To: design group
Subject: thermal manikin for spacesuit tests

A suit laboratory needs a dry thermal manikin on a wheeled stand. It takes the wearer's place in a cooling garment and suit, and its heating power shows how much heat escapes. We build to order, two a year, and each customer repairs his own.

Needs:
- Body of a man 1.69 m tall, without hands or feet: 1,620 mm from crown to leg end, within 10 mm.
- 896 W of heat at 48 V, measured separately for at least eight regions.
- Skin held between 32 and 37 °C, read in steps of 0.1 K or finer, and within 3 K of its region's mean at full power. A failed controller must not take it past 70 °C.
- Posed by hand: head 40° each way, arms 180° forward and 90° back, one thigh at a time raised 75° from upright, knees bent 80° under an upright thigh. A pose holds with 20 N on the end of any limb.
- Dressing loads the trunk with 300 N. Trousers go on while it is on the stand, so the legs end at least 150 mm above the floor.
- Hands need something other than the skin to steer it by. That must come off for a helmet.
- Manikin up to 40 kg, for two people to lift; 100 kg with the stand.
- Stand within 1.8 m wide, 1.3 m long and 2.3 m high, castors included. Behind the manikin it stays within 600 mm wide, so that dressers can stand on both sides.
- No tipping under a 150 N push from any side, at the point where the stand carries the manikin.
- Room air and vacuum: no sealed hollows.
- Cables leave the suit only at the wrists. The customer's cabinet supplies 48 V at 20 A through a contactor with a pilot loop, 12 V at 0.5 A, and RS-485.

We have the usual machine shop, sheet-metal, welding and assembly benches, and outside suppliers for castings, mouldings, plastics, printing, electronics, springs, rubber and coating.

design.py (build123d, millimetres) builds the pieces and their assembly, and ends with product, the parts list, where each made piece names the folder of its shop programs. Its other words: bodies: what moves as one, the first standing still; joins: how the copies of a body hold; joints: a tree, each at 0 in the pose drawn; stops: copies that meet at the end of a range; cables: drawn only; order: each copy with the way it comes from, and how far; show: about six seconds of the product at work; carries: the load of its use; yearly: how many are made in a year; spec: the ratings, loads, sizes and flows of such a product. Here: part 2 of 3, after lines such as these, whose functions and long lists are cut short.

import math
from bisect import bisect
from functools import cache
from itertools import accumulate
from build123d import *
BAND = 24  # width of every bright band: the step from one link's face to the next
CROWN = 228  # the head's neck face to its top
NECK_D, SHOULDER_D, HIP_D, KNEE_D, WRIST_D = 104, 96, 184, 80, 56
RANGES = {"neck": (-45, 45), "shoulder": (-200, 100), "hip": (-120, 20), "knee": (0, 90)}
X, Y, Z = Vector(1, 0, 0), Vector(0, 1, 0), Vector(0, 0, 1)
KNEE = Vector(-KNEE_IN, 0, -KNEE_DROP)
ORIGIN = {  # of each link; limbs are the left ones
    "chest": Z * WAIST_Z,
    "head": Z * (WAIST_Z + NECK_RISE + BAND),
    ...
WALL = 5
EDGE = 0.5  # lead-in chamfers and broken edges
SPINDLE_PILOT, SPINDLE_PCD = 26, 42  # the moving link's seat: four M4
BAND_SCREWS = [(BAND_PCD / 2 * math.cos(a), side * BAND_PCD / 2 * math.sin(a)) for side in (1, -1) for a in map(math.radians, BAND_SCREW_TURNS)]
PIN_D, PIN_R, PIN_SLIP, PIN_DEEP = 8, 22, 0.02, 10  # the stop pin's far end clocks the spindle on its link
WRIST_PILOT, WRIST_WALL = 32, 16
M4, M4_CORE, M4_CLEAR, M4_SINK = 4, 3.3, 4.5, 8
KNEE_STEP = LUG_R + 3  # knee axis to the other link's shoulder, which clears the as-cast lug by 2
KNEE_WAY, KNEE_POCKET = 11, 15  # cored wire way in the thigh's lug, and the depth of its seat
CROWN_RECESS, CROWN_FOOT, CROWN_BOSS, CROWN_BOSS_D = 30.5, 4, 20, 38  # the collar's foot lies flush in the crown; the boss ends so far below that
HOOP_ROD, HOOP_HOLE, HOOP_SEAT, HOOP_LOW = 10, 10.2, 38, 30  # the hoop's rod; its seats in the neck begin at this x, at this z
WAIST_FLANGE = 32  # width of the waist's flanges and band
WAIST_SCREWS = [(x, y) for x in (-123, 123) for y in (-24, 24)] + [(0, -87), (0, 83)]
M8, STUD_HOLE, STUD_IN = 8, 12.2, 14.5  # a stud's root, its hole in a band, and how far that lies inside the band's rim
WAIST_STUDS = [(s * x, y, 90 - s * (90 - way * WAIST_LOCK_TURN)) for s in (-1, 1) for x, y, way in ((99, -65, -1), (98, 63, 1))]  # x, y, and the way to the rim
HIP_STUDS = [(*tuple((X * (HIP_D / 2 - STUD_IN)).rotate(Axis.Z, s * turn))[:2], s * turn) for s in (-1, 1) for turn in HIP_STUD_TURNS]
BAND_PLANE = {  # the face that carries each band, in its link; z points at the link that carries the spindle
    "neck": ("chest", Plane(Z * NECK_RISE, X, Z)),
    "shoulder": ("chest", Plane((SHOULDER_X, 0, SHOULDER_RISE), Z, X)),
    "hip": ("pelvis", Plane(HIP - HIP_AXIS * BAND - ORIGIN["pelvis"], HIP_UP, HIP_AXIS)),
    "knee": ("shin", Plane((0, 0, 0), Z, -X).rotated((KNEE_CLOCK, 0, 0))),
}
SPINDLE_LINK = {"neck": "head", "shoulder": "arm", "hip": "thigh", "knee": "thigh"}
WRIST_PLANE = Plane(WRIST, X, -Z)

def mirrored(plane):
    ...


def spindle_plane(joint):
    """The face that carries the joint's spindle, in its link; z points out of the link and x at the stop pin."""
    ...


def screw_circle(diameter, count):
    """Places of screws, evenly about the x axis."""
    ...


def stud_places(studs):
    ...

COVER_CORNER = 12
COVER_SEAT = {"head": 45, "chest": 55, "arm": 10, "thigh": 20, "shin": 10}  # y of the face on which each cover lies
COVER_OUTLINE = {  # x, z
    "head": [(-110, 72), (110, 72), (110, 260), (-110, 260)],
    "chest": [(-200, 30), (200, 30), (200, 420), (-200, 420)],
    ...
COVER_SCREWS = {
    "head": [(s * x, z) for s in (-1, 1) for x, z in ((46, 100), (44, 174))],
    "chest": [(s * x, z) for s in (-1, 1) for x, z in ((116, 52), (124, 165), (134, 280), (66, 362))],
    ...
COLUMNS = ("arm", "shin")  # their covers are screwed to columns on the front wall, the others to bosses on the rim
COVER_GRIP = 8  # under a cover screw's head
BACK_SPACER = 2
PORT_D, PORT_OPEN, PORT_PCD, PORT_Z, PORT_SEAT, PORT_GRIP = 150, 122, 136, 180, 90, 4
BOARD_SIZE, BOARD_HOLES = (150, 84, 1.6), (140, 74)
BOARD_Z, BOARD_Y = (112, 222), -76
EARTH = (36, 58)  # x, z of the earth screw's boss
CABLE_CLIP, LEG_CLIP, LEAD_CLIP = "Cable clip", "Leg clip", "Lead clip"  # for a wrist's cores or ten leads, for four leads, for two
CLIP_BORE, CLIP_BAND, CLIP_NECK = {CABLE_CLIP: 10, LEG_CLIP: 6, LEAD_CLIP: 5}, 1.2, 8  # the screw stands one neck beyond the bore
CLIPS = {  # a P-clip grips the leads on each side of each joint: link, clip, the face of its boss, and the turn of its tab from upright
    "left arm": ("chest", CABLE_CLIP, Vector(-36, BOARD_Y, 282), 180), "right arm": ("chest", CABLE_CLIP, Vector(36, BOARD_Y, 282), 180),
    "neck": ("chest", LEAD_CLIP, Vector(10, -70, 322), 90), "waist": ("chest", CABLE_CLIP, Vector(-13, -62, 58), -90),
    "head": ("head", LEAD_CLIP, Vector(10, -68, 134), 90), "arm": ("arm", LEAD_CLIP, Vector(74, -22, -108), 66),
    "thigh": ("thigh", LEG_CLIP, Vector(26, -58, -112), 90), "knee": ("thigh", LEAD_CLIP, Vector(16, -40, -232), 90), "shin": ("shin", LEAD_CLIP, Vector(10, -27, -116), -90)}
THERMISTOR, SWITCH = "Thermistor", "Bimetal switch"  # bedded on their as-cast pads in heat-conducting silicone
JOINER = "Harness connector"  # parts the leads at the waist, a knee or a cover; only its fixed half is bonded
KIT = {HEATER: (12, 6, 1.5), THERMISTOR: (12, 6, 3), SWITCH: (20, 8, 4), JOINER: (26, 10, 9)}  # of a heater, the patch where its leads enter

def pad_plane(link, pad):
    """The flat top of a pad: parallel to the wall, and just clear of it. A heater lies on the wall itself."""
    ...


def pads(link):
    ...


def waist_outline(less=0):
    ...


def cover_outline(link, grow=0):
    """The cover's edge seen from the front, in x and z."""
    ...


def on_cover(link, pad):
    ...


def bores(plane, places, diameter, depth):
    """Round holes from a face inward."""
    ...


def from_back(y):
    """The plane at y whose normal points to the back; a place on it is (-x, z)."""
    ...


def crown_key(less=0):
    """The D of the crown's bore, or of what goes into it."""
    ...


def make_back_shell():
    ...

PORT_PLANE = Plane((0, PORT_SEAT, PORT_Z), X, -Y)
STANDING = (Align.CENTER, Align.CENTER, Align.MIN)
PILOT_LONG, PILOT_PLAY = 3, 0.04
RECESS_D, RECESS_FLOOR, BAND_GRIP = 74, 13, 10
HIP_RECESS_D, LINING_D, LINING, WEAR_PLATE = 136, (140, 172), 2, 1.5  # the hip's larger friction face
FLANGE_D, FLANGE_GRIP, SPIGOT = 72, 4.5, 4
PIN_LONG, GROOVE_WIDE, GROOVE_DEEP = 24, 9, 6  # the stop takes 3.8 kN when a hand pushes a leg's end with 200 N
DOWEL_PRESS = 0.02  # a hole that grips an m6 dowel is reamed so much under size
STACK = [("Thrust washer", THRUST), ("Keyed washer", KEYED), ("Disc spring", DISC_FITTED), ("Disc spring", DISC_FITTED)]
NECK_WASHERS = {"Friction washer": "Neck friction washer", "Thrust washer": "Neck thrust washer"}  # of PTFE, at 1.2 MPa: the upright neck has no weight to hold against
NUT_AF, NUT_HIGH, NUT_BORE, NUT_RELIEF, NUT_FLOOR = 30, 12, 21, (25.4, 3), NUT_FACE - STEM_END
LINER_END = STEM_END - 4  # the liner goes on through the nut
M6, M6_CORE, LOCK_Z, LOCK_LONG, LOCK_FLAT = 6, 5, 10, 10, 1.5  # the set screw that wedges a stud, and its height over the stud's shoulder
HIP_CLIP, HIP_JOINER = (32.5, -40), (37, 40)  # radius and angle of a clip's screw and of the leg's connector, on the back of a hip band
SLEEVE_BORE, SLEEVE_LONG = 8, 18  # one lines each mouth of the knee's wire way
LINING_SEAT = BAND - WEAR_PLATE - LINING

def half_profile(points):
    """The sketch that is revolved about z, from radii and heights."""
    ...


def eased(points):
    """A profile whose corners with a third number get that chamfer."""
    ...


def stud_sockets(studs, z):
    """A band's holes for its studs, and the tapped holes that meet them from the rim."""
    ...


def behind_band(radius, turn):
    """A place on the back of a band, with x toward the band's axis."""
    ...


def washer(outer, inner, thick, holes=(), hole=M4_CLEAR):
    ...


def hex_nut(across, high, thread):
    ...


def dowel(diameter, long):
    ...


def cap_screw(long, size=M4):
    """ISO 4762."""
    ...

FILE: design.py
# ---------------------------------------------------------------- waist, back and wrists
WAIST_INSULATOR, WAIST_RIM, WAIST_EYE = 2, 3, 24  # a narrow rim and four eyes pass 1 W/K
WAIST_HIGH = BAND - WAIST_INSULATOR
STUD_D, STUD_ROOT, STUD_RELIEF, STUD_NECK, STUD_HEAD, STUD_LONG, STUD_AF = 12, 9, (6.2, 2), (8, 8.5, 10.5), 14.5, 18, 8
STUD_FLANK = (STUD_D - STUD_NECK[0]) / 2
LOCK_TIP = STUD_NECK[0] / 2 + LOCK_Z + LOCK_FLAT / 2 - STUD_NECK[2]  # the screw's cone lies on the neck's far flank, and draws the joint shut
WRIST_CAP, WRIST_TIP, WRIST_GRIP = 20, 53, 8
GLAND, GLAND_PITCH, GLAND_THREAD, GLAND_DRILL, LEAD_D = 20, 1.5, 9, 12, 10  # M20 x 1.5, EN 62444
LEAD_HOLE = LEAD_D + 2
WRIST_PROFILE = eased([
    ((WRIST_PILOT - PILOT_PLAY) / 2, -PILOT_LONG, EDGE), ((WRIST_PILOT - PILOT_PLAY) / 2, 0), (WRIST_D / 2, 0, EDGE), (WRIST_TIP / 2, WRIST_CAP, EDGE), (LEAD_HOLE / 2, WRIST_CAP, 1),
    (LEAD_HOLE / 2, GLAND_DRILL - PILOT_LONG), ((GLAND - GLAND_PITCH) / 2, GLAND_DRILL - PILOT_LONG), ((GLAND - GLAND_PITCH) / 2, GLAND_THREAD - PILOT_LONG), (GLAND / 2, GLAND_THREAD - PILOT_LONG), (GLAND / 2, -PILOT_LONG)])


def make_waist_band():
    with BuildPart() as ring:
        extrude(waist_outline(), WAIST_HIGH, dir=Z)
        chamfer(ring.edges().filter_by(Axis.Z, reverse=True), EDGE)
        extrude(waist_outline(WAIST_FLANGE), WAIST_HIGH, dir=Z, mode=Mode.SUBTRACT)
        with Locations(Plane.XY.offset(WAIST_HIGH)), Locations(*WAIST_SCREWS):
            CounterBoreHole(M4_CLEAR / 2, M4_SINK / 2, WAIST_HIGH - BAND_GRIP)
        add(stud_sockets(WAIST_STUDS, BAND - LOCK_Z), mode=Mode.SUBTRACT)
    return ring.part


def make_waist_insulator():
    inside = waist_outline(1 + WAIST_RIM)
    with BuildPart() as ring:
        with BuildSketch() as opening:
            add(inside)
            with Locations(*stud_places(WAIST_STUDS)):
                Circle(WAIST_EYE / 2, mode=Mode.SUBTRACT)
            fillet(opening.vertices().filter_by(lambda v: abs(v.Y) > 1 and inside.outer_wire().distance_to(v) < 0.01), 3)
        extrude(waist_outline(1), WAIST_INSULATOR, dir=Z)
        extrude(opening.sketch, WAIST_INSULATOR, dir=Z, mode=Mode.SUBTRACT)
        with Locations(*stud_places(WAIST_STUDS)):
            Hole(STUD_HOLE / 2)
    return ring.part


STUD_PROFILE = eased([
    (0, -STUD_ROOT), (M8 / 2, -STUD_ROOT, 0.8), (M8 / 2, -STUD_RELIEF[1]), (STUD_RELIEF[0] / 2, -STUD_RELIEF[1]), (STUD_RELIEF[0] / 2, 0), (STUD_D / 2, 0), (STUD_D / 2, STUD_NECK[1] - STUD_FLANK),
    (STUD_NECK[0] / 2, STUD_NECK[1]), (STUD_NECK[0] / 2, STUD_NECK[2]), (STUD_D / 2, STUD_NECK[2] + STUD_FLANK), (STUD_D / 2, STUD_HEAD, 1), (0, STUD_HEAD)])


def make_locking_stud():
    """Four hang the pelvis from the chest, and four each leg from the pelvis."""
    with BuildPart() as stud:
        revolve(half_profile(STUD_PROFILE), Axis.Z)
        with BuildSketch(Plane.XY.offset(STUD_HEAD)):
            RegularPolygon(STUD_AF / 2, 6, major_radius=False)
        extrude(amount=STUD_LONG - STUD_HEAD)
    return stud.part


def make_back_spacer():
    """Parts the chest's zone from the back's; it has the outline of the back shell's seat."""
    with BuildPart() as spacer:
        extrude(make_back_shell().faces().filter_by(Axis.Y).sort_by(Axis.Y)[0], BACK_SPACER, dir=-Y)
    return spacer.part


def make_wrist_cap():
    with BuildPart() as cap:
        revolve(half_profile(WRIST_PROFILE), Axis.Z)
        with Locations(Plane.XY.offset(WRIST_CAP)), Locations(*screw_circle(SPINDLE_PCD, 4)):
            CounterBoreHole(M4_CLEAR / 2, M4_SINK / 2, WRIST_CAP - WRIST_GRIP)
    return cap.part


def make_cable_gland():
    """Body and dome nut, tightened on the lead."""
    with BuildPart() as gland:
        revolve(half_profile(eased([(6.9, -7), (GLAND / 2, -7, 0.7), (GLAND / 2, 0), (11.5, 0), (11.5, 24, 3.5), (LEAD_D / 2, 24), (LEAD_D / 2, 6), (6.9, 6)])), Axis.Z)
        for z, high in ((0, 5.8), (6.8, 8.6)):
            with BuildSketch(Plane.XY.offset(z)):
                RegularPolygon(12, 6, major_radius=False)
                Circle(GLAND / 2, mode=Mode.SUBTRACT)
            extrude(amount=high)
    return gland.part


# ---------------------------------------------------------------- hoop and hanger
M10, M10_PITCH, NUT_M10 = 10, 1.5, 8.4
COLLAR_D, COLLAR_HIGH = 22, 51
COLLAR_FOOT_D, COLLAR_END, COLLAR_PLAY = 30, 1 - CROWN_BOSS, 0.1  # its spigot ends 1 short of the boss's underside
M12, M12_PITCH, M12_CORE, COLLAR_THREAD, COLLAR_DRILL = 12, 1.75, 10.2, 21, 27
CROWN_SCREW, CROWN_WASHER = 25, (30, 13, 6)  # ISO 4762 M12 at 30 N m clamps the crown with 12 kN, against 0.65 kN of load; DIN 7349
COLLAR_TANG, COLLAR_NECK, COLLAR_EYE, COLLAR_EYE_Z = 6, 27, 11, 40  # the tang's thickness and root, and its hole
HOOP_START, HOOP_BENDS = 1, ((90, 110), (54, 128), (36, 20))  # from the collar down to the neck: angle, radius
HOOP_SCREW, HOOP_SCREW_X = 4, 5  # a set screw holds each half; the hoop, and with the skull cap off the collar, come off for a helmet
HOOP_DROP = sum(r * (math.cos(math.radians(a - turn)) - math.cos(math.radians(a))) for (turn, r), a in zip(HOOP_BENDS, accumulate(turn for turn, _ in HOOP_BENDS)))
HOOP_TOP = HOOP_LOW + HOOP_DROP - CROWN  # its seats in the collar
EYE_D, EYE_LONG, EYE_Z, EYE_THREAD, HANGER_Z = 20, 60, 1915, 20, 1962
EYE_HOLE, TANG, TANG_LONG, EYE_WAY = 13, 5, 27, 40  # the eye rocks 20 degrees on its pin, and the collar 20 more in the swivel's jaw
JAW_PIN, JAW_PIN_LONG, JAW_PIN_THREAD = 8, 25, (2.6, 11)  # ISO 7379
JAW_D, JAW_GAP, JAW_NOSE, JAW_THROAT = 24.5, 14, 9, 15
SWIVEL_THREAD, SWIVEL_HEX, SWIVEL_PLAY = 17, (17, 6), 1  # a forged rigging swivel, loose on its king pin
JAW_BEARS = ORIGIN["head"].Z + CROWN + COLLAR_EYE_Z + COLLAR_EYE / 2  # where the collar hangs on the jaw's pin
JAW_Z = JAW_BEARS - JAW_PIN / 2
HANGER_PIN, HANGER_HOLE, HANGER_HEAD, HANGER_TIP, TOMMY = 10, 10.2, (16, 32), 16, (6, 50)
PIVOT_Z = HANGER_Z + HANGER_PIN / 2  # where the eye bears on the pin
EYE_CENTRE = PIVOT_Z - EYE_HOLE / 2 - EYE_Z
COLLAR_PROFILE = eased([
    (0, -CROWN_FOOT), (COLLAR_FOOT_D / 2, -CROWN_FOOT, EDGE), (COLLAR_FOOT_D / 2, 0, EDGE), (COLLAR_D / 2, 0), (COLLAR_D / 2, COLLAR_HIGH, 2), (0, COLLAR_HIGH)])


def make_crown_collar():
    """The figure hangs by it. Its D-shaped spigot lines it up with the hoop's seats, and a screw from inside the head draws its foot tight."""
    end = Plane((0, 0, COLLAR_END), X, -Z)
    with BuildPart() as collar:
        revolve(half_profile(COLLAR_PROFILE), Axis.Z)
        extrude(Plane.XY.offset(COLLAR_END) * crown_key(COLLAR_PLAY / 2), -COLLAR_END - CROWN_FOOT, dir=Z)
        chamfer(collar.edges().group_by(Axis.Z)[0], EDGE)
        add(bores(end, [(0, 0)], M12, COLLAR_THREAD) + bores(end, [(0, 0)], M12_CORE, COLLAR_DRILL), mode=Mode.SUBTRACT)
        with Locations(*[(0, side * (COLLAR_TANG + COLLAR_D) / 2, COLLAR_NECK) for side in (1, -1)]):
            Box(COLLAR_D, COLLAR_D, COLLAR_HIGH, align=STANDING, mode=Mode.SUBTRACT)
        with Locations((0, 0, COLLAR_EYE_Z)):
            Cylinder(COLLAR_EYE / 2, COLLAR_D, rotation=(90, 0, 0), mode=Mode.SUBTRACT)
        with Locations((0, 0, HOOP_TOP)):
            Cylinder(HOOP_HOLE / 2, 2 * COLLAR_D, rotation=(0, 90, 0), mode=Mode.SUBTRACT)
        add(bores(from_back(COLLAR_D), [(side * HOOP_SCREW_X, HOOP_TOP) for side in (1, -1)], M4, COLLAR_D), mode=Mode.SUBTRACT)
    return collar.part


def make_crown_screw():
    return cap_screw(CROWN_SCREW, M12)


def make_crown_washer():
    return washer(*CROWN_WASHER)


def hoop_path():
    """From the top of the head's axis outward and down."""
    with BuildLine() as path:
        run = Line((HOOP_START, 0), (COLLAR_D / 2, 0))
        for turn, radius in HOOP_BENDS:
            run = JernArc(run @ 1, run % 1, radius, -turn)
        Line(run @ 1, (HOOP_SEAT, (run @ 1).Y))
    return path.wire()


def make_hoop_half():
    with BuildPart() as hoop:
        with BuildSketch(Plane.YZ.offset(HOOP_START)):
            Circle(HOOP_ROD / 2)
        sweep(path=hoop_path())
    return hoop.part


SWIVEL_PIVOT = [(4, -SWIVEL_HEX[1]), (4, -14), (7, -14), (7, -19), (0, -19)]  # its king pin and the head that carries the jaw, from the eye's face


def make_swivel_stud():
    with BuildPart() as stud:
        revolve(half_profile(eased([*SWIVEL_PIVOT, (0, SWIVEL_THREAD), (M10 / 2, SWIVEL_THREAD, 1), (M10 / 2, -SWIVEL_HEX[1])])), Axis.Z)
        with BuildSketch():
            RegularPolygon(SWIVEL_HEX[0] / 2, 6, major_radius=False)
        extrude(amount=-SWIVEL_HEX[1])
    return stud.part


def make_swivel_jaw():
    """Its zero is the stud's."""
    pin, top = JAW_Z - EYE_Z, -SWIVEL_HEX[1] - SWIVEL_PLAY
    with BuildPart() as jaw:
        hollow = [(r and r + SWIVEL_PLAY, z - SWIVEL_PLAY * (z != SWIVEL_PIVOT[1][1])) for r, z in SWIVEL_PIVOT]
        revolve(half_profile(eased([(JAW_D / 2 - 1, top, 2), (JAW_D / 2 - 1, pin + JAW_THROAT + 5), (0, pin + JAW_THROAT + 5), *hollow[::-1]])), Axis.Z)
        with BuildSketch(Plane.XZ), Locations((0, pin)):
            Circle(JAW_NOSE)
            Rectangle(2 * JAW_NOSE, JAW_THROAT + 5, align=(Align.CENTER, Align.MIN))
            Circle(JAW_PIN / 2 + 0.05, mode=Mode.SUBTRACT)
        extrude(amount=JAW_D / 2, both=True)
        with Locations((0, 0, pin)):
            Box(JAW_D, JAW_GAP, 2 * JAW_THROAT, mode=Mode.SUBTRACT)
    return jaw.part


def make_jaw_pin():
    """ISO 7379, from its shoulder."""
    neck, tip = JAW_PIN_THREAD
    with BuildPart() as pin:
        revolve(half_profile(eased([(0, -tip), (M6 / 2, -tip, 0.6), (M6 / 2, -neck), (2.3, -neck), (2.3, 0), (JAW_PIN / 2, 0, 0.25), (JAW_PIN / 2, JAW_PIN_LONG),
                                    (6.5, JAW_PIN_LONG), (6.5, JAW_PIN_LONG + 5.5, EDGE), (0, JAW_PIN_LONG + 5.5)])), Axis.Z)
        with BuildSketch(Plane.XY.offset(JAW_PIN_LONG + 5.5)):
            RegularPolygon(2, 6, major_radius=False)
        extrude(amount=-3.3, mode=Mode.SUBTRACT)
    return pin.part


def make_lock_nut_m6():
    """ISO 7040."""
    with BuildPart() as nut:
        add(hex_nut(10, 5.2, M6))
        revolve(half_profile(eased([(M6 / 2, 5.2), (4.7, 5.2), (4.7, 7, 0.7), (M6 / 2, 7)])), Axis.Z)
    return nut.part


EYE_DRILL = EYE_THREAD + 5
EYE_PROFILE = eased([(EYE_D / 2, 0, 1), (EYE_D / 2, EYE_LONG, 2), (0, EYE_LONG), (0, EYE_DRILL), ((M10 - M10_PITCH) / 2, EYE_DRILL), ((M10 - M10_PITCH) / 2, EYE_THREAD), (M10 / 2, EYE_THREAD), (M10 / 2, 0)])


def make_hanger_eye():
    with BuildPart() as eye:
        revolve(half_profile(EYE_PROFILE), Axis.Z)
        with Locations(*[(side * (TANG + EYE_D) / 2, 0, EYE_LONG - TANG_LONG) for side in (1, -1)]):
            Box(EYE_D, EYE_D, EYE_LONG, align=STANDING, mode=Mode.SUBTRACT)
        with Locations((0, 0, EYE_CENTRE)):
            Cylinder(EYE_HOLE / 2, EYE_D, rotation=(0, 90, 0), mode=Mode.SUBTRACT)
    return eye.part


# ---------------------------------------------------------------- stand
TUBE, FLAT_TUBE, STUB = 50, 30, 45  # hollow sections
TUBE_WALL, BASE_WALL, INNER_CORNER = 2, 4, 2
CASTOR_HIGH, CASTOR_TRAIL, WHEEL_D, CASTOR_IN = 70, 22, 50, 35
PEDAL_REACH = 59
# Both cross bars are solid, and the long front one steadies the stand: with its castors trailing inward it bears 165 N, a fifth of its weight, at the hanger pin in any direction.
REAR_Y, REAR_LONG, REAR_WIDE = 420, 460, 60
FRONT_Y, FRONT_LONG, FRONT_WIDE = -600, 1500, 80
BARS = {"rear": (REAR_Y, REAR_LONG, REAR_WIDE), "front": (FRONT_Y, FRONT_LONG, FRONT_WIDE)}
BAR_CORNER, STEM_THREAD, STEM_DRILL = 2, 18, 23  # a castor's stem is screwed into its bar
BASE_Z, BASE_TOP = CASTOR_HIGH + FLAT_TUBE / 2, CASTOR_HIGH + FLAT_TUBE
SPINE_LONG = REAR_Y - FRONT_Y - (REAR_WIDE + FRONT_WIDE) / 2
STUB_LONG, POST_FOOT, POST_BOLT_Z, BOLT_LONG, M10_CLEAR = 480, BASE_TOP + 5, 515, 65, 10.5
SPACER_HOLE, SPACER_PLAY, SPACER_LONG, WASHER_M10 = 16, 0.1, TUBE + 0.2, 2
BOOM_Z, BOOM_NOSE = 1968, 40
BOOM_LONG, POST_LONG = REAR_Y - TUBE / 2 + BOOM_NOSE, BOOM_Z + TUBE / 2 + 5 - POST_FOOT
CHEEK = (50, 60, 3)  # along the boom, high, thick
CHEEK_TOP = BOOM_Z + TUBE / 2 - TUBE_WALL - INNER_CORNER - HANGER_Z  # above the pin
CLEVIS = TUBE + 2 * CHEEK[2]
VENT = 6  # lets the air out of a tube that is welded shut
PLUG_HEAD, PLUG_DEEP = 5, 17
PIN_PROFILE = eased([(0, -CLEVIS - HANGER_TIP), (HANGER_PIN / 2, -CLEVIS - HANGER_TIP, 0.8), (HANGER_PIN / 2, 0), (HANGER_HEAD[0] / 2, 0, EDGE), (HANGER_HEAD[0] / 2, HANGER_HEAD[1], 1), (0, HANGER_HEAD[1])])
TOMMY_AT = HANGER_HEAD[1] - 8

# Each tube: its section and wall, its length along z, and its holes: where on the wall, which way, diameter, depth.
TUBES = {
    "spine tube": (TUBE, FLAT_TUBE, BASE_WALL, SPINE_LONG, [((0, -FLAT_TUBE / 2, SPINE_LONG / 2), Y, VENT, BASE_WALL)]),
    "stub": (STUB, STUB, BASE_WALL, STUB_LONG, [((0, -STUB / 2, POST_BOLT_Z - BASE_TOP), Y, SPACER_HOLE, STUB)]),
    "post": (TUBE, TUBE, TUBE_WALL, POST_LONG, [((0, -TUBE / 2, POST_BOLT_Z - POST_FOOT), Y, SPACER_HOLE, TUBE)]),
    "boom": (TUBE, TUBE, TUBE_WALL, BOOM_LONG, [((-TUBE / 2, HANGER_Z - BOOM_Z, BOOM_LONG - BOOM_NOSE), X, HANGER_HOLE, TUBE), ((0, -TUBE / 2, BOOM_LONG - BOOM_NOSE), Y, EYE_WAY, TUBE_WALL)]),
}


def tube(name):
    wide, high, wall, long, holes = TUBES[name]
    with BuildPart() as section:
        with BuildSketch():
            RectangleRounded(wide, high, wall + INNER_CORNER)
            RectangleRounded(wide - 2 * wall, high - 2 * wall, INNER_CORNER, mode=Mode.SUBTRACT)
        extrude(amount=long)
        for at, way, diameter, depth in holes:
            with Locations(Plane(at, z_dir=-way)):
                Hole(diameter / 2, depth + 1)
    return section.part


def castor_seats(end):
    return [Plane((0, -FLAT_TUBE / 2, z), X, -Y) for z in (CASTOR_IN, BARS[end][1] - CASTOR_IN)]


def cross_bar(end):
    _, long, wide = BARS[end]
    with BuildPart() as bar:
        with BuildSketch():
            RectangleRounded(wide, FLAT_TUBE, BAR_CORNER)
        extrude(amount=long)
        chamfer(bar.edges().filter_by(Axis.Z, reverse=True), EDGE)
        with Locations(*castor_seats(end)):
            CounterBoreHole((M10 - M10_PITCH) / 2, M10 / 2, STEM_THREAD, STEM_DRILL)
    return bar.part


def make_rear_cross_bar():
    return cross_bar("rear")


def make_front_cross_bar():
    return cross_bar("front")


def make_spine_tube():
    """Both ends are bevelled for their welds."""
    with BuildPart() as spine:
        add(tube("spine tube"))
        chamfer([edge for end in spine.faces().filter_by(Axis.Z) for edge in end.outer_wire().edges()], EDGE)
    return spine.part


def make_stub():
    return tube("stub")


def make_post():
    return tube("post")


def make_boom():
    return tube("boom")


def make_cheek():
    """Doubles the boom's wall at the pin."""
    with BuildPart() as cheek:
        with BuildSketch():
            with Locations((0, CHEEK_TOP - CHEEK[1] / 2)):
                RectangleRounded(*CHEEK[:2], 5)
            Circle(HANGER_HOLE / 2, mode=Mode.SUBTRACT)
        extrude(amount=CHEEK[2])
    return cheek.part


def make_hanger_pin():
    with BuildPart() as pin:
        revolve(half_profile(PIN_PROFILE), Axis.Z)
        with Locations((0, 0, TOMMY_AT)):
            Cylinder((TOMMY[0] - DOWEL_PRESS) / 2, 2 * HANGER_HEAD[0], rotation=(0, 90, 0), mode=Mode.SUBTRACT)
    return pin.part


def make_tommy_bar():
    return dowel(*TOMMY)


def make_wing_nut():
    """DIN 315 M10."""
    with BuildPart() as nut:
        Cone(10, 8, 13, align=STANDING)
        for side in (1, -1):
            with BuildSketch(Plane.XZ):
                with Locations((side * 16.5, 17.5)):
                    Circle(8.5)
                with Locations((side * 7.5, 6.5)):
                    Rectangle(1, 10)
                make_hull()
            extrude(amount=2, both=True)
        Hole(HANGER_PIN / 2)
    return nut.part


def make_nut_m10():
    return hex_nut(16, NUT_M10, 10)


def make_washer_m10():
    return washer(20, M10_CLEAR, WASHER_M10)


SPACER_PROFILE = eased([((SPACER_HOLE - SPACER_PLAY) / 2, 0, EDGE), ((SPACER_HOLE - SPACER_PLAY) / 2, SPACER_LONG, EDGE), (M10_CLEAR / 2, SPACER_LONG), (M10_CLEAR / 2, 0)])


def make_post_spacer():
    """Pins the post to the stub, and takes the bolt's pull off their walls."""
    with BuildPart() as spacer:
        revolve(half_profile(SPACER_PROFILE), Axis.Z)
    return spacer.part


def make_post_bolt():
    """ISO 4017 M10."""
    with BuildPart() as bolt:
        with BuildSketch():
            RegularPolygon(8, 6, major_radius=False)
        extrude(amount=6.4)
        revolve(half_profile(eased([(0, -BOLT_LONG), (5, -BOLT_LONG, 1), (5, 0), (0, 0)])), Axis.Z)
    return bolt.part


def make_square_tube_plug():
    with BuildPart() as plug:
        with BuildSketch():
            RectangleRounded(TUBE, TUBE, TUBE_WALL + INNER_CORNER)
        extrude(amount=PLUG_HEAD)
        fillet(plug.edges().group_by(Axis.Z)[-1], 2)
        for less, top, long in [(TUBE_WALL + 1.2, 0, PLUG_DEEP), *((TUBE_WALL, -3.7 * k, 0.9) for k in range(1, 5))]:  # the sleeve, then its ribs
            with BuildSketch(Plane.XY.offset(top)):
                RectangleRounded(TUBE - 2 * less, TUBE - 2 * less, TUBE_WALL + INNER_CORNER - less)
                Rectangle(TUBE - 2 * TUBE_WALL - 6, TUBE - 2 * TUBE_WALL - 6, mode=Mode.SUBTRACT)
            extrude(amount=-long)
    return plug.part


AXLE = Vector(CASTOR_TRAIL, 0, WHEEL_D / 2 - CASTOR_HIGH)


def make_castor_head():
    with BuildPart() as head:
        revolve(half_profile(eased([(0, -8.4), (8.5, -8.4), (8.5, -6.4), (6, -6.4), (6, -4), (18, -4), (18, 0, 1.5), (5, 0), (5, 15, 1), (0, 15)])), Axis.Z)
    return head.part


def make_castor_fork():
    with BuildPart() as fork:
        with BuildSketch(Plane.XY.offset(-4.1)):
            Circle(18)
            Rectangle(25, 26)
            Circle(6.1, mode=Mode.SUBTRACT)
        extrude(amount=-2.2)
        for side in (1, -1):
            with BuildSketch(Plane.XZ.offset(side * 12)):
                with Locations((0, -5.2)):
                    Rectangle(25, 2)
                with Locations((AXLE.X, AXLE.Z)):
                    Circle(8)
                make_hull()
            extrude(amount=1, both=True)
        with BuildSketch(Plane.XZ), Locations((AXLE.X, AXLE.Z)):  # the brake's pedal, released
            Circle(WHEEL_D / 2 + 4.5)
            Circle(WHEEL_D / 2 + 2, mode=Mode.SUBTRACT)
            with Locations((0, WHEEL_D / 2)):
                Rectangle(27, 15, mode=Mode.INTERSECT)
            with Locations((PEDAL_REACH - CASTOR_TRAIL, 22.5)):
                Rectangle(24.5, 3, align=(Align.MAX, Align.MIN))
        extrude(amount=11, both=True)
        with Locations(Plane(AXLE, X, Y)):
            Cylinder(3, 26)
            with Locations((0, 0, 14), (0, 0, -14)):
                Cylinder(5, 2)
    return fork.part


def make_castor_wheel():
    with BuildPart() as wheel, Locations(Plane(AXLE, X, Y)):
        Cylinder(WHEEL_D / 2, 18)
        fillet(wheel.edges().filter_by(GeomType.CIRCLE), 3.6)
        with Locations((0, 0, 9), (0, 0, -9)):
            Cylinder(18.5, 9, mode=Mode.SUBTRACT)
        Cylinder(7, 21.6)
        Cylinder(3.1, 22, mode=Mode.SUBTRACT)
    return wheel.part


# ---------------------------------------------------------------- electrics
TERMINAL, LOCK_WASHER = 0.8, 0.9  # under the earth screw
CHANNELS, CHANNEL_PITCH, BOARD_HOLE, BOARD_CORNER = 5, 22, 4.3, 3
HEATER_PLUG, SENSOR_PLUG, BUS_PLUG = "Heater connector", "Sensor connector", "Bus connector"
POWER_PLUG, POWER_OUTLET = "Power connector", "Power outlet"  # a board takes its 48 V on pins, and passes it on through sockets
PLUG_SIZE = {HEATER_PLUG: (8, 8.5, 16.5), SENSOR_PLUG: (7.5, 5.8, 9.8), POWER_PLUG: (8, 15.5, 24), POWER_OUTLET: (8, 15.5, 24), BUS_PLUG: (5.8, 12.5, 9.8)}  # header with its plug
PLUG_AT = {  # on the board
    HEATER_PLUG: [((k - (CHANNELS - 1) / 2) * CHANNEL_PITCH, 33) for k in range(CHANNELS)],
    SENSOR_PLUG: [((k - (CHANNELS - 1) / 2) * CHANNEL_PITCH, -35) for k in range(CHANNELS)],
    POWER_PLUG: [(-66, 14)], POWER_OUTLET: [(-66, -14)], BUS_PLUG: [(66, 14), (66, -14)]}
HEAVY_PINS = {HEATER_PLUG: ((3.96, 0), 1.7), POWER_PLUG: ((0, 7.2), 4.5), POWER_OUTLET: ((0, 7.2), 4.5)}  # JST VH and XT60: pitch, hole
HIP_PLUG, HIP_PLUG_SIZE = "Hip connector", (26, 15, 9)  # parts the four leads of a leg
COUPLING_D = {"power": 40, "signal": 32}  # the in-line connectors
COUPLING_HALF, COUPLING_DROP, COUPLING_BORE, TRAILING_D = 50, 270, 20, 14
INSERT_DEEP, INSERT_WALL = 13, 7  # a socket's insert enters its plug's shell so far, so far inside the nut
CONTACTS = {  # angle, diameter, length of the pin: earth parts last, and the two pilots first
    "power": [(0, 3.6, 12), (85, 3.6, 10), (-85, 3.6, 10), (155, 1.6, 5), (-155, 1.6, 5)], "signal": [(turn, 1.6, 10) for turn in (0, 90, 180, 270)]}


def make_zone_board():
    with BuildPart() as board:
        with BuildSketch():
            RectangleRounded(*BOARD_SIZE[:2], BOARD_CORNER)
            with GridLocations(*BOARD_HOLES, 2, 2):
                Circle(BOARD_HOLE / 2, mode=Mode.SUBTRACT)
            for kind, (pitches, hole) in HEAVY_PINS.items():
                with Locations(*PLUG_AT[kind]), Locations(Vector(pitches) / 2, Vector(pitches) / -2):
                    Circle(hole / 2, mode=Mode.SUBTRACT)
        extrude(amount=BOARD_SIZE[2])
    return board.part


def block(long, wide, high, corner):
    with BuildPart() as body:
        with BuildSketch():
            RectangleRounded(long, wide, corner)
        extrude(amount=high)
    return body.part


def make_thermistor():
    return block(*KIT[THERMISTOR], 1.5)


def make_bimetal_switch():
    return block(*KIT[SWITCH], 1)


def latching_connector(long, wide, high):
    """A plug and its socket, drawn as one"""
    with BuildPart() as connector:
        Box(long, wide - 2, high, align=STANDING)
        with Locations((0, 0, high / 4)):
            Box(long / 2, wide, high / 2, align=STANDING)
    return connector.part


def make_harness_connector():
    return latching_connector(*KIT[JOINER])


def make_hip_connector():
    return latching_connector(*HIP_PLUG_SIZE)


def clip_loop(kind):
    """The middle of a clip's loop, from its screw."""
    return Vector(-CLIP_BORE[kind] / 2 - CLIP_NECK, 0, CLIP_BORE[kind] / 2 + CLIP_BAND)


def p_clip(kind):
    """Screwed shut; its screw stands on the zero."""
    loop = clip_loop(kind)
    with BuildPart() as clip:
        with BuildSketch(Plane.XZ):
            with Locations((loop.X, 0)):
                Rectangle(5 - loop.X, 2 * CLIP_BAND, align=(Align.MIN, Align.MIN))
            with Locations((loop.X, loop.Z)):
                Circle(loop.Z)
                Circle(CLIP_BORE[kind] / 2, mode=Mode.SUBTRACT)
        extrude(amount=5, both=True)
        Hole(2.2)
    return clip.part


def make_cable_clip():
    return p_clip(CABLE_CLIP)


def make_leg_clip():
    return p_clip(LEG_CLIP)


def make_lead_clip():
    return p_clip(LEAD_CLIP)


def board_connector(kind):
    """A keyed header and its plug, drawn as one"""
    long, wide, high = PLUG_SIZE[kind]
    with BuildPart() as connector:
        Box(long, wide, high * 0.6, align=STANDING)
        Box(long - 1, wide - 1, high, align=STANDING)
        with Locations((0, wide / 2 - 0.5, high * 0.6)):
            Box(long / 3, 1, high * 0.3, align=STANDING)
    return connector.part


def make_heater_connector():
    return board_connector(HEATER_PLUG)


def make_sensor_connector():
    return board_connector(SENSOR_PLUG)


def make_power_connector():
    return board_connector(POWER_PLUG)


def make_power_outlet():
    return board_connector(POWER_OUTLET)


def make_bus_connector():
    return board_connector(BUS_PLUG)


def make_ring_terminal():
    with BuildPart() as terminal:
        with BuildSketch():
            Circle(4.25)
            Rectangle(9, 3.4, align=(Align.MIN, Align.CENTER))
            Circle(BOARD_HOLE / 2, mode=Mode.SUBTRACT)
        extrude(amount=TERMINAL)
        with BuildSketch(Plane.YZ.offset(8)), Locations((0, 2.5)):
            Circle(2.4)
        extrude(amount=10)
    return terminal.part


def make_spring_washer():
    """DIN 127 B M4, pressed flat."""
    with BuildPart() as ring:
        add(washer(7.6, 4.6, LOCK_WASHER))
        with Locations(Location((M4, 0, LOCK_WASHER / 2), (30, 0, 0))):
            Box(M4, 0.3, M4, mode=Mode.SUBTRACT)
    return ring.part


def coupling_half(kind, cable, live):
    """Half of a round metal connector, from its mating face: shell or fluted coupling nut, back shell, saddle clamp. The live half has sockets, the other shrouded pins."""
    r, insert = COUPLING_D[kind] / 2, COUPLING_D[kind] / 2 - INSERT_WALL
    shell_r, neck = r if cable == TRAILING_D else r - 2, cable / 2 + 3
    face = [(0, EDGE - INSERT_DEEP), (insert - 0.1, EDGE - INSERT_DEEP, EDGE), (insert - 0.1, 0)] if live else [(0, INSERT_DEEP), (insert, INSERT_DEEP), (insert, 0, EDGE)]
    with BuildPart() as half:
        revolve(half_profile(eased([*face, (shell_r, 0, 1), (shell_r, 16, 1), (r - 5, 16), (r - 5, 20), (r - 2, 20, 1), (r - 2, 31, 1), (neck, 38), (neck, COUPLING_HALF), (0, COUPLING_HALF)])), Axis.Z)
        for turn, size, long in CONTACTS[kind]:
            with Locations(Rot(Z=turn) * Pos(0.6 * insert, 0, 0 if live else INSERT_DEEP)):
                Cylinder(size / 2 + 0.05 * live, INSERT_DEEP if live else long, align=(Align.CENTER, Align.CENTER, Align.MAX), mode=Mode.SUBTRACT if live else Mode.ADD)
        with PolarLocations(shell_r + 1, 12):
            Cylinder(2, 16, align=STANDING, mode=Mode.SUBTRACT)
        with Locations((0, 0, COUPLING_HALF - 4)):
            Box(2 * neck + 12, 6, 8)
            with GridLocations(2 * neck + 6, 0, 2, 1):
                Cylinder(2.5, 11, rotation=(90, 0, 0))
        with Locations((0, 0, COUPLING_HALF)):
            Hole(cable / 2, COUPLING_BORE)
    return half.part


def make_power_plug():
    return coupling_half("power", LEAD_D, False)


def make_power_socket():
    return coupling_half("power", TRAILING_D, True)


def make_power_cabinet_plug():
    return coupling_half("power", TRAILING_D, False)


def make_signal_plug():
    return coupling_half("signal", LEAD_D, False)


def make_signal_socket():
    return coupling_half("signal", TRAILING_D, True)


def make_signal_cabinet_plug():
    return coupling_half("signal", TRAILING_D, False)


# ---------------------------------------------------------------- where each copy sits, and how it gets there
SIDES = {"left": 1, "right": -1}
PLACES, BODIES, JOINS, JOINTS, STOPS, CABLES = {}, {"frame": []}, [], [], [], []
GROUPS = {}  # the steps of each group that is built aside

def handed(vector, side):
    return Vector(vector.X * side, vector.Y, vector.Z)


def world(link, plane, side=1):
    """A plane of a link, in the product."""
    plane = Plane(ORIGIN[link] + plane.origin, plane.x_dir, plane.z_dir)
    return plane if side > 0 else mirrored(plane)


def facing(plane):
    return Plane(plane.origin, plane.x_dir, -plane.z_dir)


def numbers(vector):
    return [round(v, 3) + 0 for v in vector]


def place(piece, body, where):
    PLACES.setdefault(piece, []).append(where.location if isinstance(where, Plane) else where)
    copy = f"{piece}-{len(PLACES[piece])}"
    BODIES.setdefault(body, []).append(copy)
    return copy


def put(group, copies, *moves, **words):
    """A step of assembly; the moves lead from the place outward."""
    step = {"put": [copies] if isinstance(copies, str) else copies, **words}
    if len(moves) == 1:
        step |= {"from": numbers(moves[0].normalized()), "travel": round(moves[0].length)}
    elif moves:
        step["path"] = [numbers(move) for move in moves]
    GROUPS.setdefault(group, []).append(step)


def fit(group, piece, body, where, *moves, to=None, by="glue", **words):
    copy = place(piece, body, where)
    put(group, copy, *moves, **words)
    if to:
        JOINS.append([copy, to, by])
    return copy


def screws(group, long, body, plane, places, *moves):
    """M4 cap screws whose heads bear on the plane."""
    copies = [place(f"Screw M4x{long}", body, plane.location * Pos(*at)) for at in places]
    put(group, copies, *(moves or [plane.z_dir * 80]))


def named(link, side):
    """A link's piece, and its body and group."""
    name = link if link in ("head", "chest", "pelvis") else f"{'left' if side > 0 else 'right'} {link}"
    return name.capitalize(), "torso" if link in ("chest", "pelvis") else name, name


HUB = {"head": Vector(0, 0, 138), "chest": Vector(0, 0, 180), "pelvis": Vector(0, 0, -50), "arm": Vector(85, 15, -130), "thigh": Vector(18, 0, -190), "shin": Vector(2, 15, -270)}  # where pads out of the opening's line are reached from
COVER = {"head": "Skull cap", "chest": "Back shell"}


def start_link(link, side=1):
    """The casting and its cover, each with its heater and what is bonded on its pads; then the casting's clips."""
    piece, body, group = named(link, side)
    at, cover = Pos(handed(ORIGIN[link], side)), COVER.get(link, f"{piece} cover")
    casting = fit(group, piece, body, at)
    lid = fit(cover.lower(), cover, body, at) if link in COVER_SEAT else None
    for part in [piece, *{"pelvis": ["Buttock"], "chest": ["Yoke"], "thigh": [piece.replace(link, "knee")]}.get(link, [])]:  # rolled up, threaded in through the opening, and unrolled on the wall
        fit(group, f"{part} heater", body, at, to=casting, in_place="threaded")
    if lid:
        fit(cover.lower(), f"{cover} heater", body, at, Y * -90, to=lid)
    for pad in pads(link):
        plane = world(link, pad_plane(link, pad), side)
        lift = plane.z_dir * 6
        inward = handed(ORIGIN[link] + HUB[link], side) - plane.origin - lift
        if on_cover(link, pad):
            fit(cover.lower(), pad[0], body, plane, lift, Y * -220, to=lid)
        elif link not in COLUMNS:
            fit(group, pad[0], body, plane, lift, inward, Z * 120 if link == "pelvis" else Y * 220, to=casting)
        else:  # over the columns, if it lies beyond the opening
            beyond_opening = not cover_outline(link).is_inside(pad[2:4]) or pad[3] - KIT[pad[0]][0] / 2 < COVER_OUTLINE[link][-1][1] + COVER_CORNER
            fit(group, pad[0], body, plane, lift, *([Y * inward.Y, inward - Y * inward.Y] if beyond_opening else []), Y * 220, to=casting)
    for name, (owner, kind, *_) in CLIPS.items():
        if owner == link:
            screw_clip(group, kind, body, clip_plane(name, side), 200)


def clip_plane(name, side=1):
    link, _, face, turn = CLIPS[name]
    return world(link, Plane(face, Z.rotate(Axis.Y, turn), Y), side)


def on_hip_band(at, side):
    """A place on the back of a hip band, in the product."""
    return Plane(world(*BAND_PLANE["hip"], side).location * behind_band(*at).location)


def screw_clip(group, kind, body, plane, travel):
    fit(group, kind, body, plane, plane.z_dir * travel)
    screws(group, 10, body, plane.offset(2 * CLIP_BAND), [(0, 0)], plane.z_dir * travel)


def close_link(link, side, group):
    piece, body, _ = named(link, side)
    put(group, "@" + COVER.get(link, f"{piece} cover").lower(), Y * 90)
    screws(group, 16, body, world(link, from_back(COVER_SEAT[link] + COVER_GRIP), side), [(-x, z * side) for x, z in COVER_SCREWS[link]])


def stud_planes(face, studs):
    """Each stud's shoulder on a face, with x toward the band's rim."""
    return [Plane(face.location * Pos(x, y) * Rot(Z=turn)) for x, y, turn in studs]


def plug_on(group, body, stud_group, studs, *step):
    """Screws the studs in, brings the two halves together, and wedges each stud from the band's rim."""
    put(stud_group, [place("Locking stud", body, stud) for stud in studs], studs[0].z_dir * 40)
    put(group, *step)
    for stud in studs:
        fit(group, "Set screw M6x10", body, Plane(stud.from_local_coords((LOCK_TIP + LOCK_LONG, 0, LOCK_Z)), stud.z_dir, stud.x_dir), stud.x_dir * 20)


def friction_joint(joint, side, group, way_out):
    """Screws the spindle and the band to their links, brings the two together, and loads the springs from inside; a hip is built and loaded on its leg."""
    (band_link, seat), moving = BAND_PLANE[joint], SPINDLE_LINK[joint]
    (_, fixed, fixed_group), (turning_piece, turning, turning_group) = named(band_link, side), named(moving, side)
    seat, flange = world(band_link, seat, side), facing(world(moving, spindle_plane(joint), side))
    stem, axis, hip = flange.offset(-BAND), seat.z_dir, joint == "hip"
    name = joint if joint == "neck" else f"{'left' if side > 0 else 'right'} {joint}"

    if joint != "knee":
        fit(turning_group, "Lead guard", turning, flange.offset(SPIGOT), axis * -60, to=f"{turning_piece}-1")
    spindle = fit(f"{name} spindle", "Spindle", turning, stem)
    pin = fit(f"{name} spindle", "Stop pin", turning, stem.location * Pos(PIN_R, 0, RECESS_FLOOR - GROOVE_DEEP + 1), axis * -60, to=spindle, by="press")
    fit(f"{name} spindle", "Spindle liner", turning, stem.offset(LINER_END), axis * -60, to=spindle)
    put(turning_group, f"@{name} spindle", axis * -60)
    screws(turning_group, 12, turning, facing(flange.offset(-FLANGE_GRIP)), screw_circle(SPINDLE_PCD, 4))
    face = fit(turning_group, "Wear plate", turning, flange.offset(-WEAR_PLATE), axis * -60, to=f"{turning_piece}-1") if hip else spindle

    ring = fit(f"{name} band", f"{joint.capitalize()} band", fixed, seat)
    fit(f"{name} band", "Bush", fixed, seat.offset(RECESS_FLOOR), axis * 40, to=ring, by="press")
    fit(f"{name} band", "Hip insulator" if hip else "Band insulator", fixed, seat, axis * -20)
    own = lambda piece: NECK_WASHERS.get(piece, piece) if joint == "neck" else piece
    if hip:
        friction = fit(f"{name} band", "Hip friction washer", fixed, seat.offset(LINING_SEAT), axis * 60, to=ring)
        fit(f"{name} band", HIP_PLUG, fixed, on_hip_band(HIP_JOINER, side).location * Rot(Z=90), axis * -30, to=ring)
        screw_clip(f"{name} band", LEG_CLIP, fixed, on_hip_band(HIP_CLIP, side), 30)
        put(turning_group, f"@{name} band", axis * -80)
    else:
        put(fixed_group, f"@{name} band", axis * 90)
        screws(fixed_group, 16, fixed, seat.offset(BAND_GRIP), BAND_SCREWS, axis * 60)
        friction = fit(fixed_group, own("Friction washer"), fixed, seat.offset(RECESS_FLOOR), axis * 60)
        put(group, "@" + (fixed_group if joint == "knee" else turning_group), axis * (-120 if joint == "knee" else 120))

    z = -PILOT_LONG
    for k, (piece, thick) in enumerate([*STACK, ("Spring nut", NUT_HIGH)]):
        at = facing(stem.offset(z)) if k in (2, 4) else stem.offset(z - thick)  # the first spring and the nut face the other way
        fit(turning_group if hip else group, own(piece), turning, at, axis * (LINER_END - z - way_out[0]), *way_out[1:])
        z -= thick
    if hip:
        plug_on(group, fixed, group, stud_planes(seat, HIP_STUDS), "@" + turning_group, axis * 120)

    on, moves, about = (turning, fixed, -axis) if joint in ("neck", "knee") else (fixed, turning, axis)
    JOINTS.append({"name": name, "type": "hinge", "on": on, "moves": moves, "at": numbers(seat.origin), "axis": numbers(about * side), "range": list(RANGES[joint]), "holds_by": [friction, face]})  # the thrust washer holds too
    STOPS.extend({"joint": name, "at": end, "between": [pin, ring]} for end in RANGES[joint])


def lay_leg(side):
    piece, _, thigh = named("thigh", side)
    start_link("shin", side)
    start_link("thigh", side)
    for deep in (2 * SLEEVE_LONG, SLEEVE_LONG):
        way = world("thigh", Plane(KNEE + Vector(-KNEE_WAY, 0, KNEE_STEP + WALL + 0.5 - deep)), side)
        fit(thigh, "Wire sleeve", thigh, way, Z * deep, X * side * 36, Z * 40, Y * 120, to=f"{piece}-1")
    friction_joint("knee", side, thigh, (1, Y * 80))
    close_link("thigh", side, thigh)
    close_link("shin", side, thigh)


def lay_arm(side):
    _, body, group = named("arm", side)
    start_link("arm", side)
    wrist = world("arm", WRIST_PLANE, side)
    fit(f"{group} cap", "Wrist cap", body, wrist)
    fit(f"{group} cap", "Cable gland", body, facing(wrist.offset(-PILOT_LONG)), Z * 30)
    put(group, f"@{group} cap", Z * -60)
    screws(group, 16, body, wrist.offset(WRIST_GRIP), screw_circle(SPINDLE_PCD, 4))
    close_link("arm", side, group)


def lay_waist():
    face = Plane.XY.offset(ORIGIN["pelvis"].Z)
    fit("pelvis", "Waist band", "torso", face, Z * 40)
    screws("pelvis", 16, "torso", face.offset(BAND_GRIP), WAIST_SCREWS)
    fit("pelvis", "Waist insulator", "torso", face.offset(WAIST_HIGH), Z * 40)
    plug_on("pelvis", "torso", "chest", [facing(stud) for stud in stud_planes(face.offset(BAND), WAIST_STUDS)], "@chest", Z * 60)


def board_plane(z):
    return Plane(ORIGIN["chest"] + Vector(0, BOARD_Y, z), -X, Y)


def lay_boards():
    for k, z in enumerate(BOARD_Z, 1):
        top = board_plane(z).offset(BOARD_SIZE[2])
        board = fit(f"board {k}", "Zone board", "torso", board_plane(z))
        for kind, places in PLUG_AT.items():
            copies = [place(kind, "torso", top.location * Pos(*at)) for at in places]
            put(f"board {k}", copies, Y * 30)
            JOINS.extend([copy, board, "solder"] for copy in copies)
        put("chest", f"@board {k}", Y * 200)
        screws("chest", 10, "torso", top, [(x * BOARD_HOLES[0] / 2, y * BOARD_HOLES[1] / 2) for x in (-1, 1) for y in (-1, 1)], Y * 200)
    earth = Plane(ORIGIN["chest"] + Vector(EARTH[0], BOARD_Y, EARTH[1]), X, Y)
    fit("chest", "Ring terminal", "torso", earth, Y * 200)
    fit("chest", "Spring washer", "torso", earth.offset(TERMINAL), Y * 200)
    screws("chest", 10, "torso", earth.offset(TERMINAL + LOCK_WASHER), [(0, 0)], Y * 200)


def lay_head():
    start_link("head")
    crown = ORIGIN["head"] + Z * CROWN
    fit("head", "Crown collar", "head", Pos(crown), Z * 30)
    underside = facing(Plane(crown - Z * CROWN_BOSS, X, Z))
    fit("head", "Crown washer", "head", underside, Z * -15, Y * 160)
    fit("head", "Crown screw", "head", underside.offset(CROWN_WASHER[2]), Z * -40, Y * 160)  # its key reaches it through the neck
    for side in SIDES.values():
        fit("head", "Hoop half", "head", Plane(crown + Z * HOOP_TOP, X * side, -Y * side), X * side * 90)
        fit("head", "Set screw M4x4", "head", Plane(crown + Vector(side * HOOP_SCREW_X, HOOP_ROD / 2 + HOOP_SCREW, HOOP_TOP), X, Y), Y * 20)
    close_link("head", 1, "head")


def lay_back():
    fit("pelvis", "Back spacer", "torso", Pos(ORIGIN["chest"]), Y * 90)
    close_link("chest", 1, "pelvis")
    port = fit("port", "Port cover", "torso", Pos(ORIGIN["chest"]))
    fit("port", "Port cover heater", "torso", Pos(ORIGIN["chest"]), Y * -40, to=port)
    put("pelvis", "@port", Y * 40)
    screws("pelvis", 12, "torso", facing(world("chest", PORT_PLANE)).offset(PORT_GRIP), screw_circle(PORT_PCD, 8))


def lay_stand():
    """Base and gallows are MIG-welded, then coated; the post drops over the stub."""
    rear = fit("base", "Rear cross bar", "frame", Plane((-REAR_LONG / 2, REAR_Y, BASE_Z), Y, X))
    spine = fit("base", "Spine tube", "frame", Plane((0, REAR_Y - REAR_WIDE / 2, BASE_Z), X, -Y), Y * -30, to=rear, by="weld")
    fit("base", "Front cross bar", "frame", Plane((-FRONT_LONG / 2, FRONT_Y, BASE_Z), Y, X), Y * -30, to=spine, by="weld")
    fit("base", "Stub", "frame", Pos(0, REAR_Y, BASE_TOP), Z * 30, to=rear, by="weld")
    post = fit("gallows", "Post", "frame", Pos(0, REAR_Y, POST_FOOT))
    nose = Plane((0, -BOOM_NOSE, BOOM_Z), X, -Y)
    boom = fit("gallows", "Boom", "frame", nose.offset(-BOOM_LONG), Y * -30, to=post, by="weld")
    for side in SIDES.values():
        fit("gallows", "Cheek", "frame", Plane((side * TUBE / 2, 0, HANGER_Z), Y * side, X * side), X * side * 30, to=boom, by="weld")

    put("all", "@base")
    for end, (y, long, _) in BARS.items():
        for hand, side in SIDES.items():
            name, swivel = f"{end} {hand}", Plane((side * (long / 2 - CASTOR_IN), y, CASTOR_HIGH), -X, Z)
            put("all", [place("Castor head", "frame", swivel), place("Castor fork", f"{name} fork", swivel), place("Castor wheel", f"{name} wheel", swivel)], Z * -30)
            JOINTS.append({"name": f"{name} swivel", "type": "hinge", "on": "frame", "moves": f"{name} fork", "at": numbers(swivel.origin), "axis": [0, 0, 1]})
            JOINTS.append({"name": f"{name} wheel", "type": "hinge", "on": f"{name} fork", "moves": f"{name} wheel", "at": numbers(swivel.from_local_coords(AXLE)), "axis": [0, 1, 0]})
    put("all", "@gallows", Z * (STUB_LONG + 10))
    bolt = Plane((0, REAR_Y - SPACER_LONG / 2, POST_BOLT_Z), X, -Y)
    fit("all", "Post spacer", "frame", facing(bolt), Y * -80)
    fit("all", "Washer M10", "frame", bolt, Y * -30)
    fit("all", "Post bolt", "frame", bolt.offset(WASHER_M10), Y * -80)
    fit("all", "Washer M10", "frame", facing(bolt).offset(SPACER_LONG), Y * 30)
    fit("all", "Nut M10", "frame", facing(bolt).offset(SPACER_LONG + WASHER_M10), Y * 30)
    fit("all", "Square tube plug", "frame", Pos(0, REAR_Y, POST_FOOT + POST_LONG), Z * 30, to=post, by="press")
    fit("all", "Square tube plug", "frame", nose, Y * -30, to=boom, by="press")


def hang_figure():
    """Eye and swivel stay on the boom; the collar is lifted into the open jaw below it."""
    fit("swivel", "Hanger eye", "eye", Pos(0, 0, EYE_Z))
    put("swivel", [place("Swivel stud", "eye", Pos(0, 0, EYE_Z)), place("Swivel jaw", "jaw", Pos(0, 0, EYE_Z))], Z * -30)
    put("all", "@swivel", Z * -70)
    shoulder = Plane((CLEVIS / 2, 0, HANGER_Z), Y.rotate(Axis.X, -30), X)
    pin = fit("pin", "Hanger pin", "frame", shoulder)
    fit("pin", "Tommy bar", "frame", Plane(shoulder.offset(TOMMY_AT).origin - shoulder.x_dir * TOMMY[1] / 2, X, shoulder.x_dir), shoulder.x_dir * 50, to=pin, by="press")
    put("all", "@pin", X * 90)
    fit("all", "Wing nut", "frame", facing(shoulder.offset(-CLEVIS)), X * -30)
    put("all", "@pelvis", Z * -40, Y * -900)
    jaw_pin = Plane((0, JAW_D / 2 - JAW_PIN_LONG, JAW_Z), X, Y)
    fit("all", "Jaw pin", "jaw", jaw_pin, Y * 50)
    fit("all", "Lock nut M6", "jaw", facing(jaw_pin), Y * -20)
    JOINTS[:0] = [  # each eye can also slide along its pin
        {"name": "hanger", "type": "ball", "on": "frame", "moves": "eye", "at": [0, 0, PIVOT_Z], "axis": [0, 0, 1], "slack": True},
        {"name": "swivel", "type": "hinge", "on": "eye", "moves": "jaw", "at": [0, 0, EYE_Z + SWIVEL_PIVOT[1][1]], "axis": [0, 0, 1], "slack": True},
        {"name": "clevis", "type": "ball", "on": "jaw", "moves": "head", "at": [0, 0, JAW_BEARS], "axis": [0, 0, 1], "slack": True}]


start_link("pelvis")
start_link("chest")
lay_head()
friction_joint("neck", 1, "chest", (25, Y * 160))
for hand in SIDES.values():
    lay_leg(hand)
    friction_joint("hip", hand, "pelvis", (30,))
    lay_arm(hand)
    friction_joint("shoulder", hand, "chest", (40, Y * 160))
lay_boards()
lay_waist()
lay_back()
lay_stand()
hang_figure()


# ---------------------------------------------------------------- wiring
TRUNK_D, WIRE_D, LANE_R = 2.5, 1.1, 6.5  # a two-core PTFE lead, a single wire, and the circle on which leads pass through a spindle
CORES_D = 7  # a wrist lead's jacket ends at its gland; its loose PTFE cores go on in a braided sleeve
WIRE_FINISH = {HEATER_PLUG: ("red plastic", "black plastic"), SENSOR_PLUG: ("white plastic", "blue plastic")}
BOARD_ZONES = (  # from the figure's left to its right
    [("shin", 1), ("thigh", 1), ("pelvis", 1), ("thigh", -1), ("shin", -1)],
    [("arm", 1), ("back", 1), ("head", 1), ("chest", 1), ("arm", -1)])
LANE = {"head": (-115, -65), "arm": (160, 200), "thigh": (45, 135), "shin": (225, 315)}  # heater's and sensor's, degrees round the bore
SERVICE_LOOP = {  # heaters' and sensors' wires from a cover's connector bow out so far, which lets the cover be lifted and unplugged
    "head": ((20, 0, -60), (-20, 0, -50)), "arm": ((6, 0, -40), (-34, 0, 50)), "thigh": ((10, 0, 80), (-10, 0, -70)), "shin": ((0, 0, 90), (0, 0, 70)), "back": ((50, -70, 0),)}
PELVIS_LOOP = [(14, -10, -10), (22, 50, -50), (52, 52, -84), (66, 4, -92)]  # a leg's leads have 130 of slack, so that the waist or a hip can be drawn apart and unplugged
HIP_LOOP = [(20, -110, 44), (40, -85, 24)]  # radius, angle and depth behind a hip band: from its spindle round to its clip
TWIST_LOOP = [(70, 18, 318), (-10, 24, 310), (-66, 2, 303), (-78, -44, 297)]  # an arm's leads cross the chest to their clip: 150 degrees each way fall on 0.8 m
COUPLING = {"power": 1, "signal": -1}
FLOOR_RUN = {  # from each in-line connector to its plug at the cabinet, with slack for an arm overhead
    "power": [(326, 30, 580), (334, 110, 330), (325, 220, 120), (310, 370, 7), (225, 600, 7), (130, 790, 7), (-20, 790, 7), (-165, 710, 7), (-480, 630, 7)],
    "signal": [(-306, 0, 640), (-324, -10, 470), (-327, -20, 285), (-305, -35, 140), (-268, -130, 7), (-330, -215, 7), (-450, -225, 7),
               (-640, -230, 7), (-750, -330, 7), (-660, -430, 7), (-565, -330, 7), (-640, -245, 22), (-770, -220, 18)]}
CABINET_PLUG = {"power": (-850, 570), "signal": (-900, -220)}


def cable(d, finish, *points):
    """Each point is a body, a place and, where it matters, a direction."""
    through = []
    for before, (body, at, *way), after in zip(points[:1] + points, points, points[1:] + points[-1:]):
        ahead = way[0] if way else sum(((b - a).normalized() for a, b in ((before[1], at), (at, after[1])) if (b - a).length), Vector())
        ahead.Z *= at.Z > d / 2  # level on the floor
        through.append([body, numbers(at), numbers(ahead.normalized())])
    CABLES.append({"d": d, "finish": finish, "through": through})


def plug_top(board, kind, k):
    return board_plane(BOARD_Z[board]).from_local_coords((*PLUG_AT[kind][k], BOARD_SIZE[2] + PLUG_SIZE[kind][2]))


def terminal(link, side, pad, end, kind):
    """Where a lead meets a heater, thermistor, switch or connector, and the way into the hollow."""
    plane = world(link, pad_plane(link, pad), side)
    return plane.from_local_coords((end * (9 if pad[0] == JOINER and kind == HEATER_PLUG else 3), 0, KIT[pad[0]][2])), plane.z_dir


def through_spindle(joint, side, turn, radius=LANE_R, mouth=BAND + SPIGOT):
    """Points in the bore's two mouths, from the trunk outward."""
    link, seat = BAND_PLANE[joint]
    seat = world(link, seat)
    lane = seat.x_dir.rotate(Axis((0, 0, 0), seat.z_dir), turn) * radius
    ends = [(named(owner, side)[1], handed(seat.offset(z).origin + lane, side)) for owner, z in ((link, LINER_END - 1), (SPINDLE_LINK[joint], mouth))]
    way = handed(seat.z_dir, side)
    return [(*end, -way) for end in ends[::-1]] if joint == "knee" else [(*end, way) for end in ends]


def through_clip(body, plane, kind, way, place):
    """Points in a clip's two mouths, in the order of the way; place is the lead's in the bore."""
    middle, along = plane.from_local_coords(clip_loop(kind) + Vector(place[0], 0, place[1])), plane.y_dir * math.copysign(1, plane.y_dir.dot(way))
    return [(body, middle + along * end, along) for end in (-6, 6)]


def clipped(name, side, way, place):
    link, kind, *_ = CLIPS[name]
    return through_clip(named(link, side)[1], clip_plane(name, side), kind, way, place)


def packed(count, k):
    """The place of one of two, four or ten leads in their clip."""
    if count == 10 and k < 8:
        return tuple((X * 1.48 * TRUNK_D).rotate(Axis.Z, 45 * k))[:2]
    return (k % 2 - 0.5) * TRUNK_D, (k // 2 - 0.5) * TRUNK_D * (count == 4)


def twist_loop(side, shift):
    """From an arm's clip round to its shoulder; the left arm's loop lies over the right's."""
    loop = [("torso", handed(ORIGIN["chest"] + Vector(x, y, z + side * CORES_D), side) + shift) for x, y, z in TWIST_LOOP[::-1]]
    return [*clipped(named("arm", side)[2], 1, X * -side, (-shift.Z, shift.Y)), *loop]


def hip_terminal(side, lead, end):
    plane = on_hip_band(HIP_JOINER, side)
    return plane.from_local_coords(((lead - 1.5) * 3, end * 8, HIP_PLUG_SIZE[2])), plane.z_dir
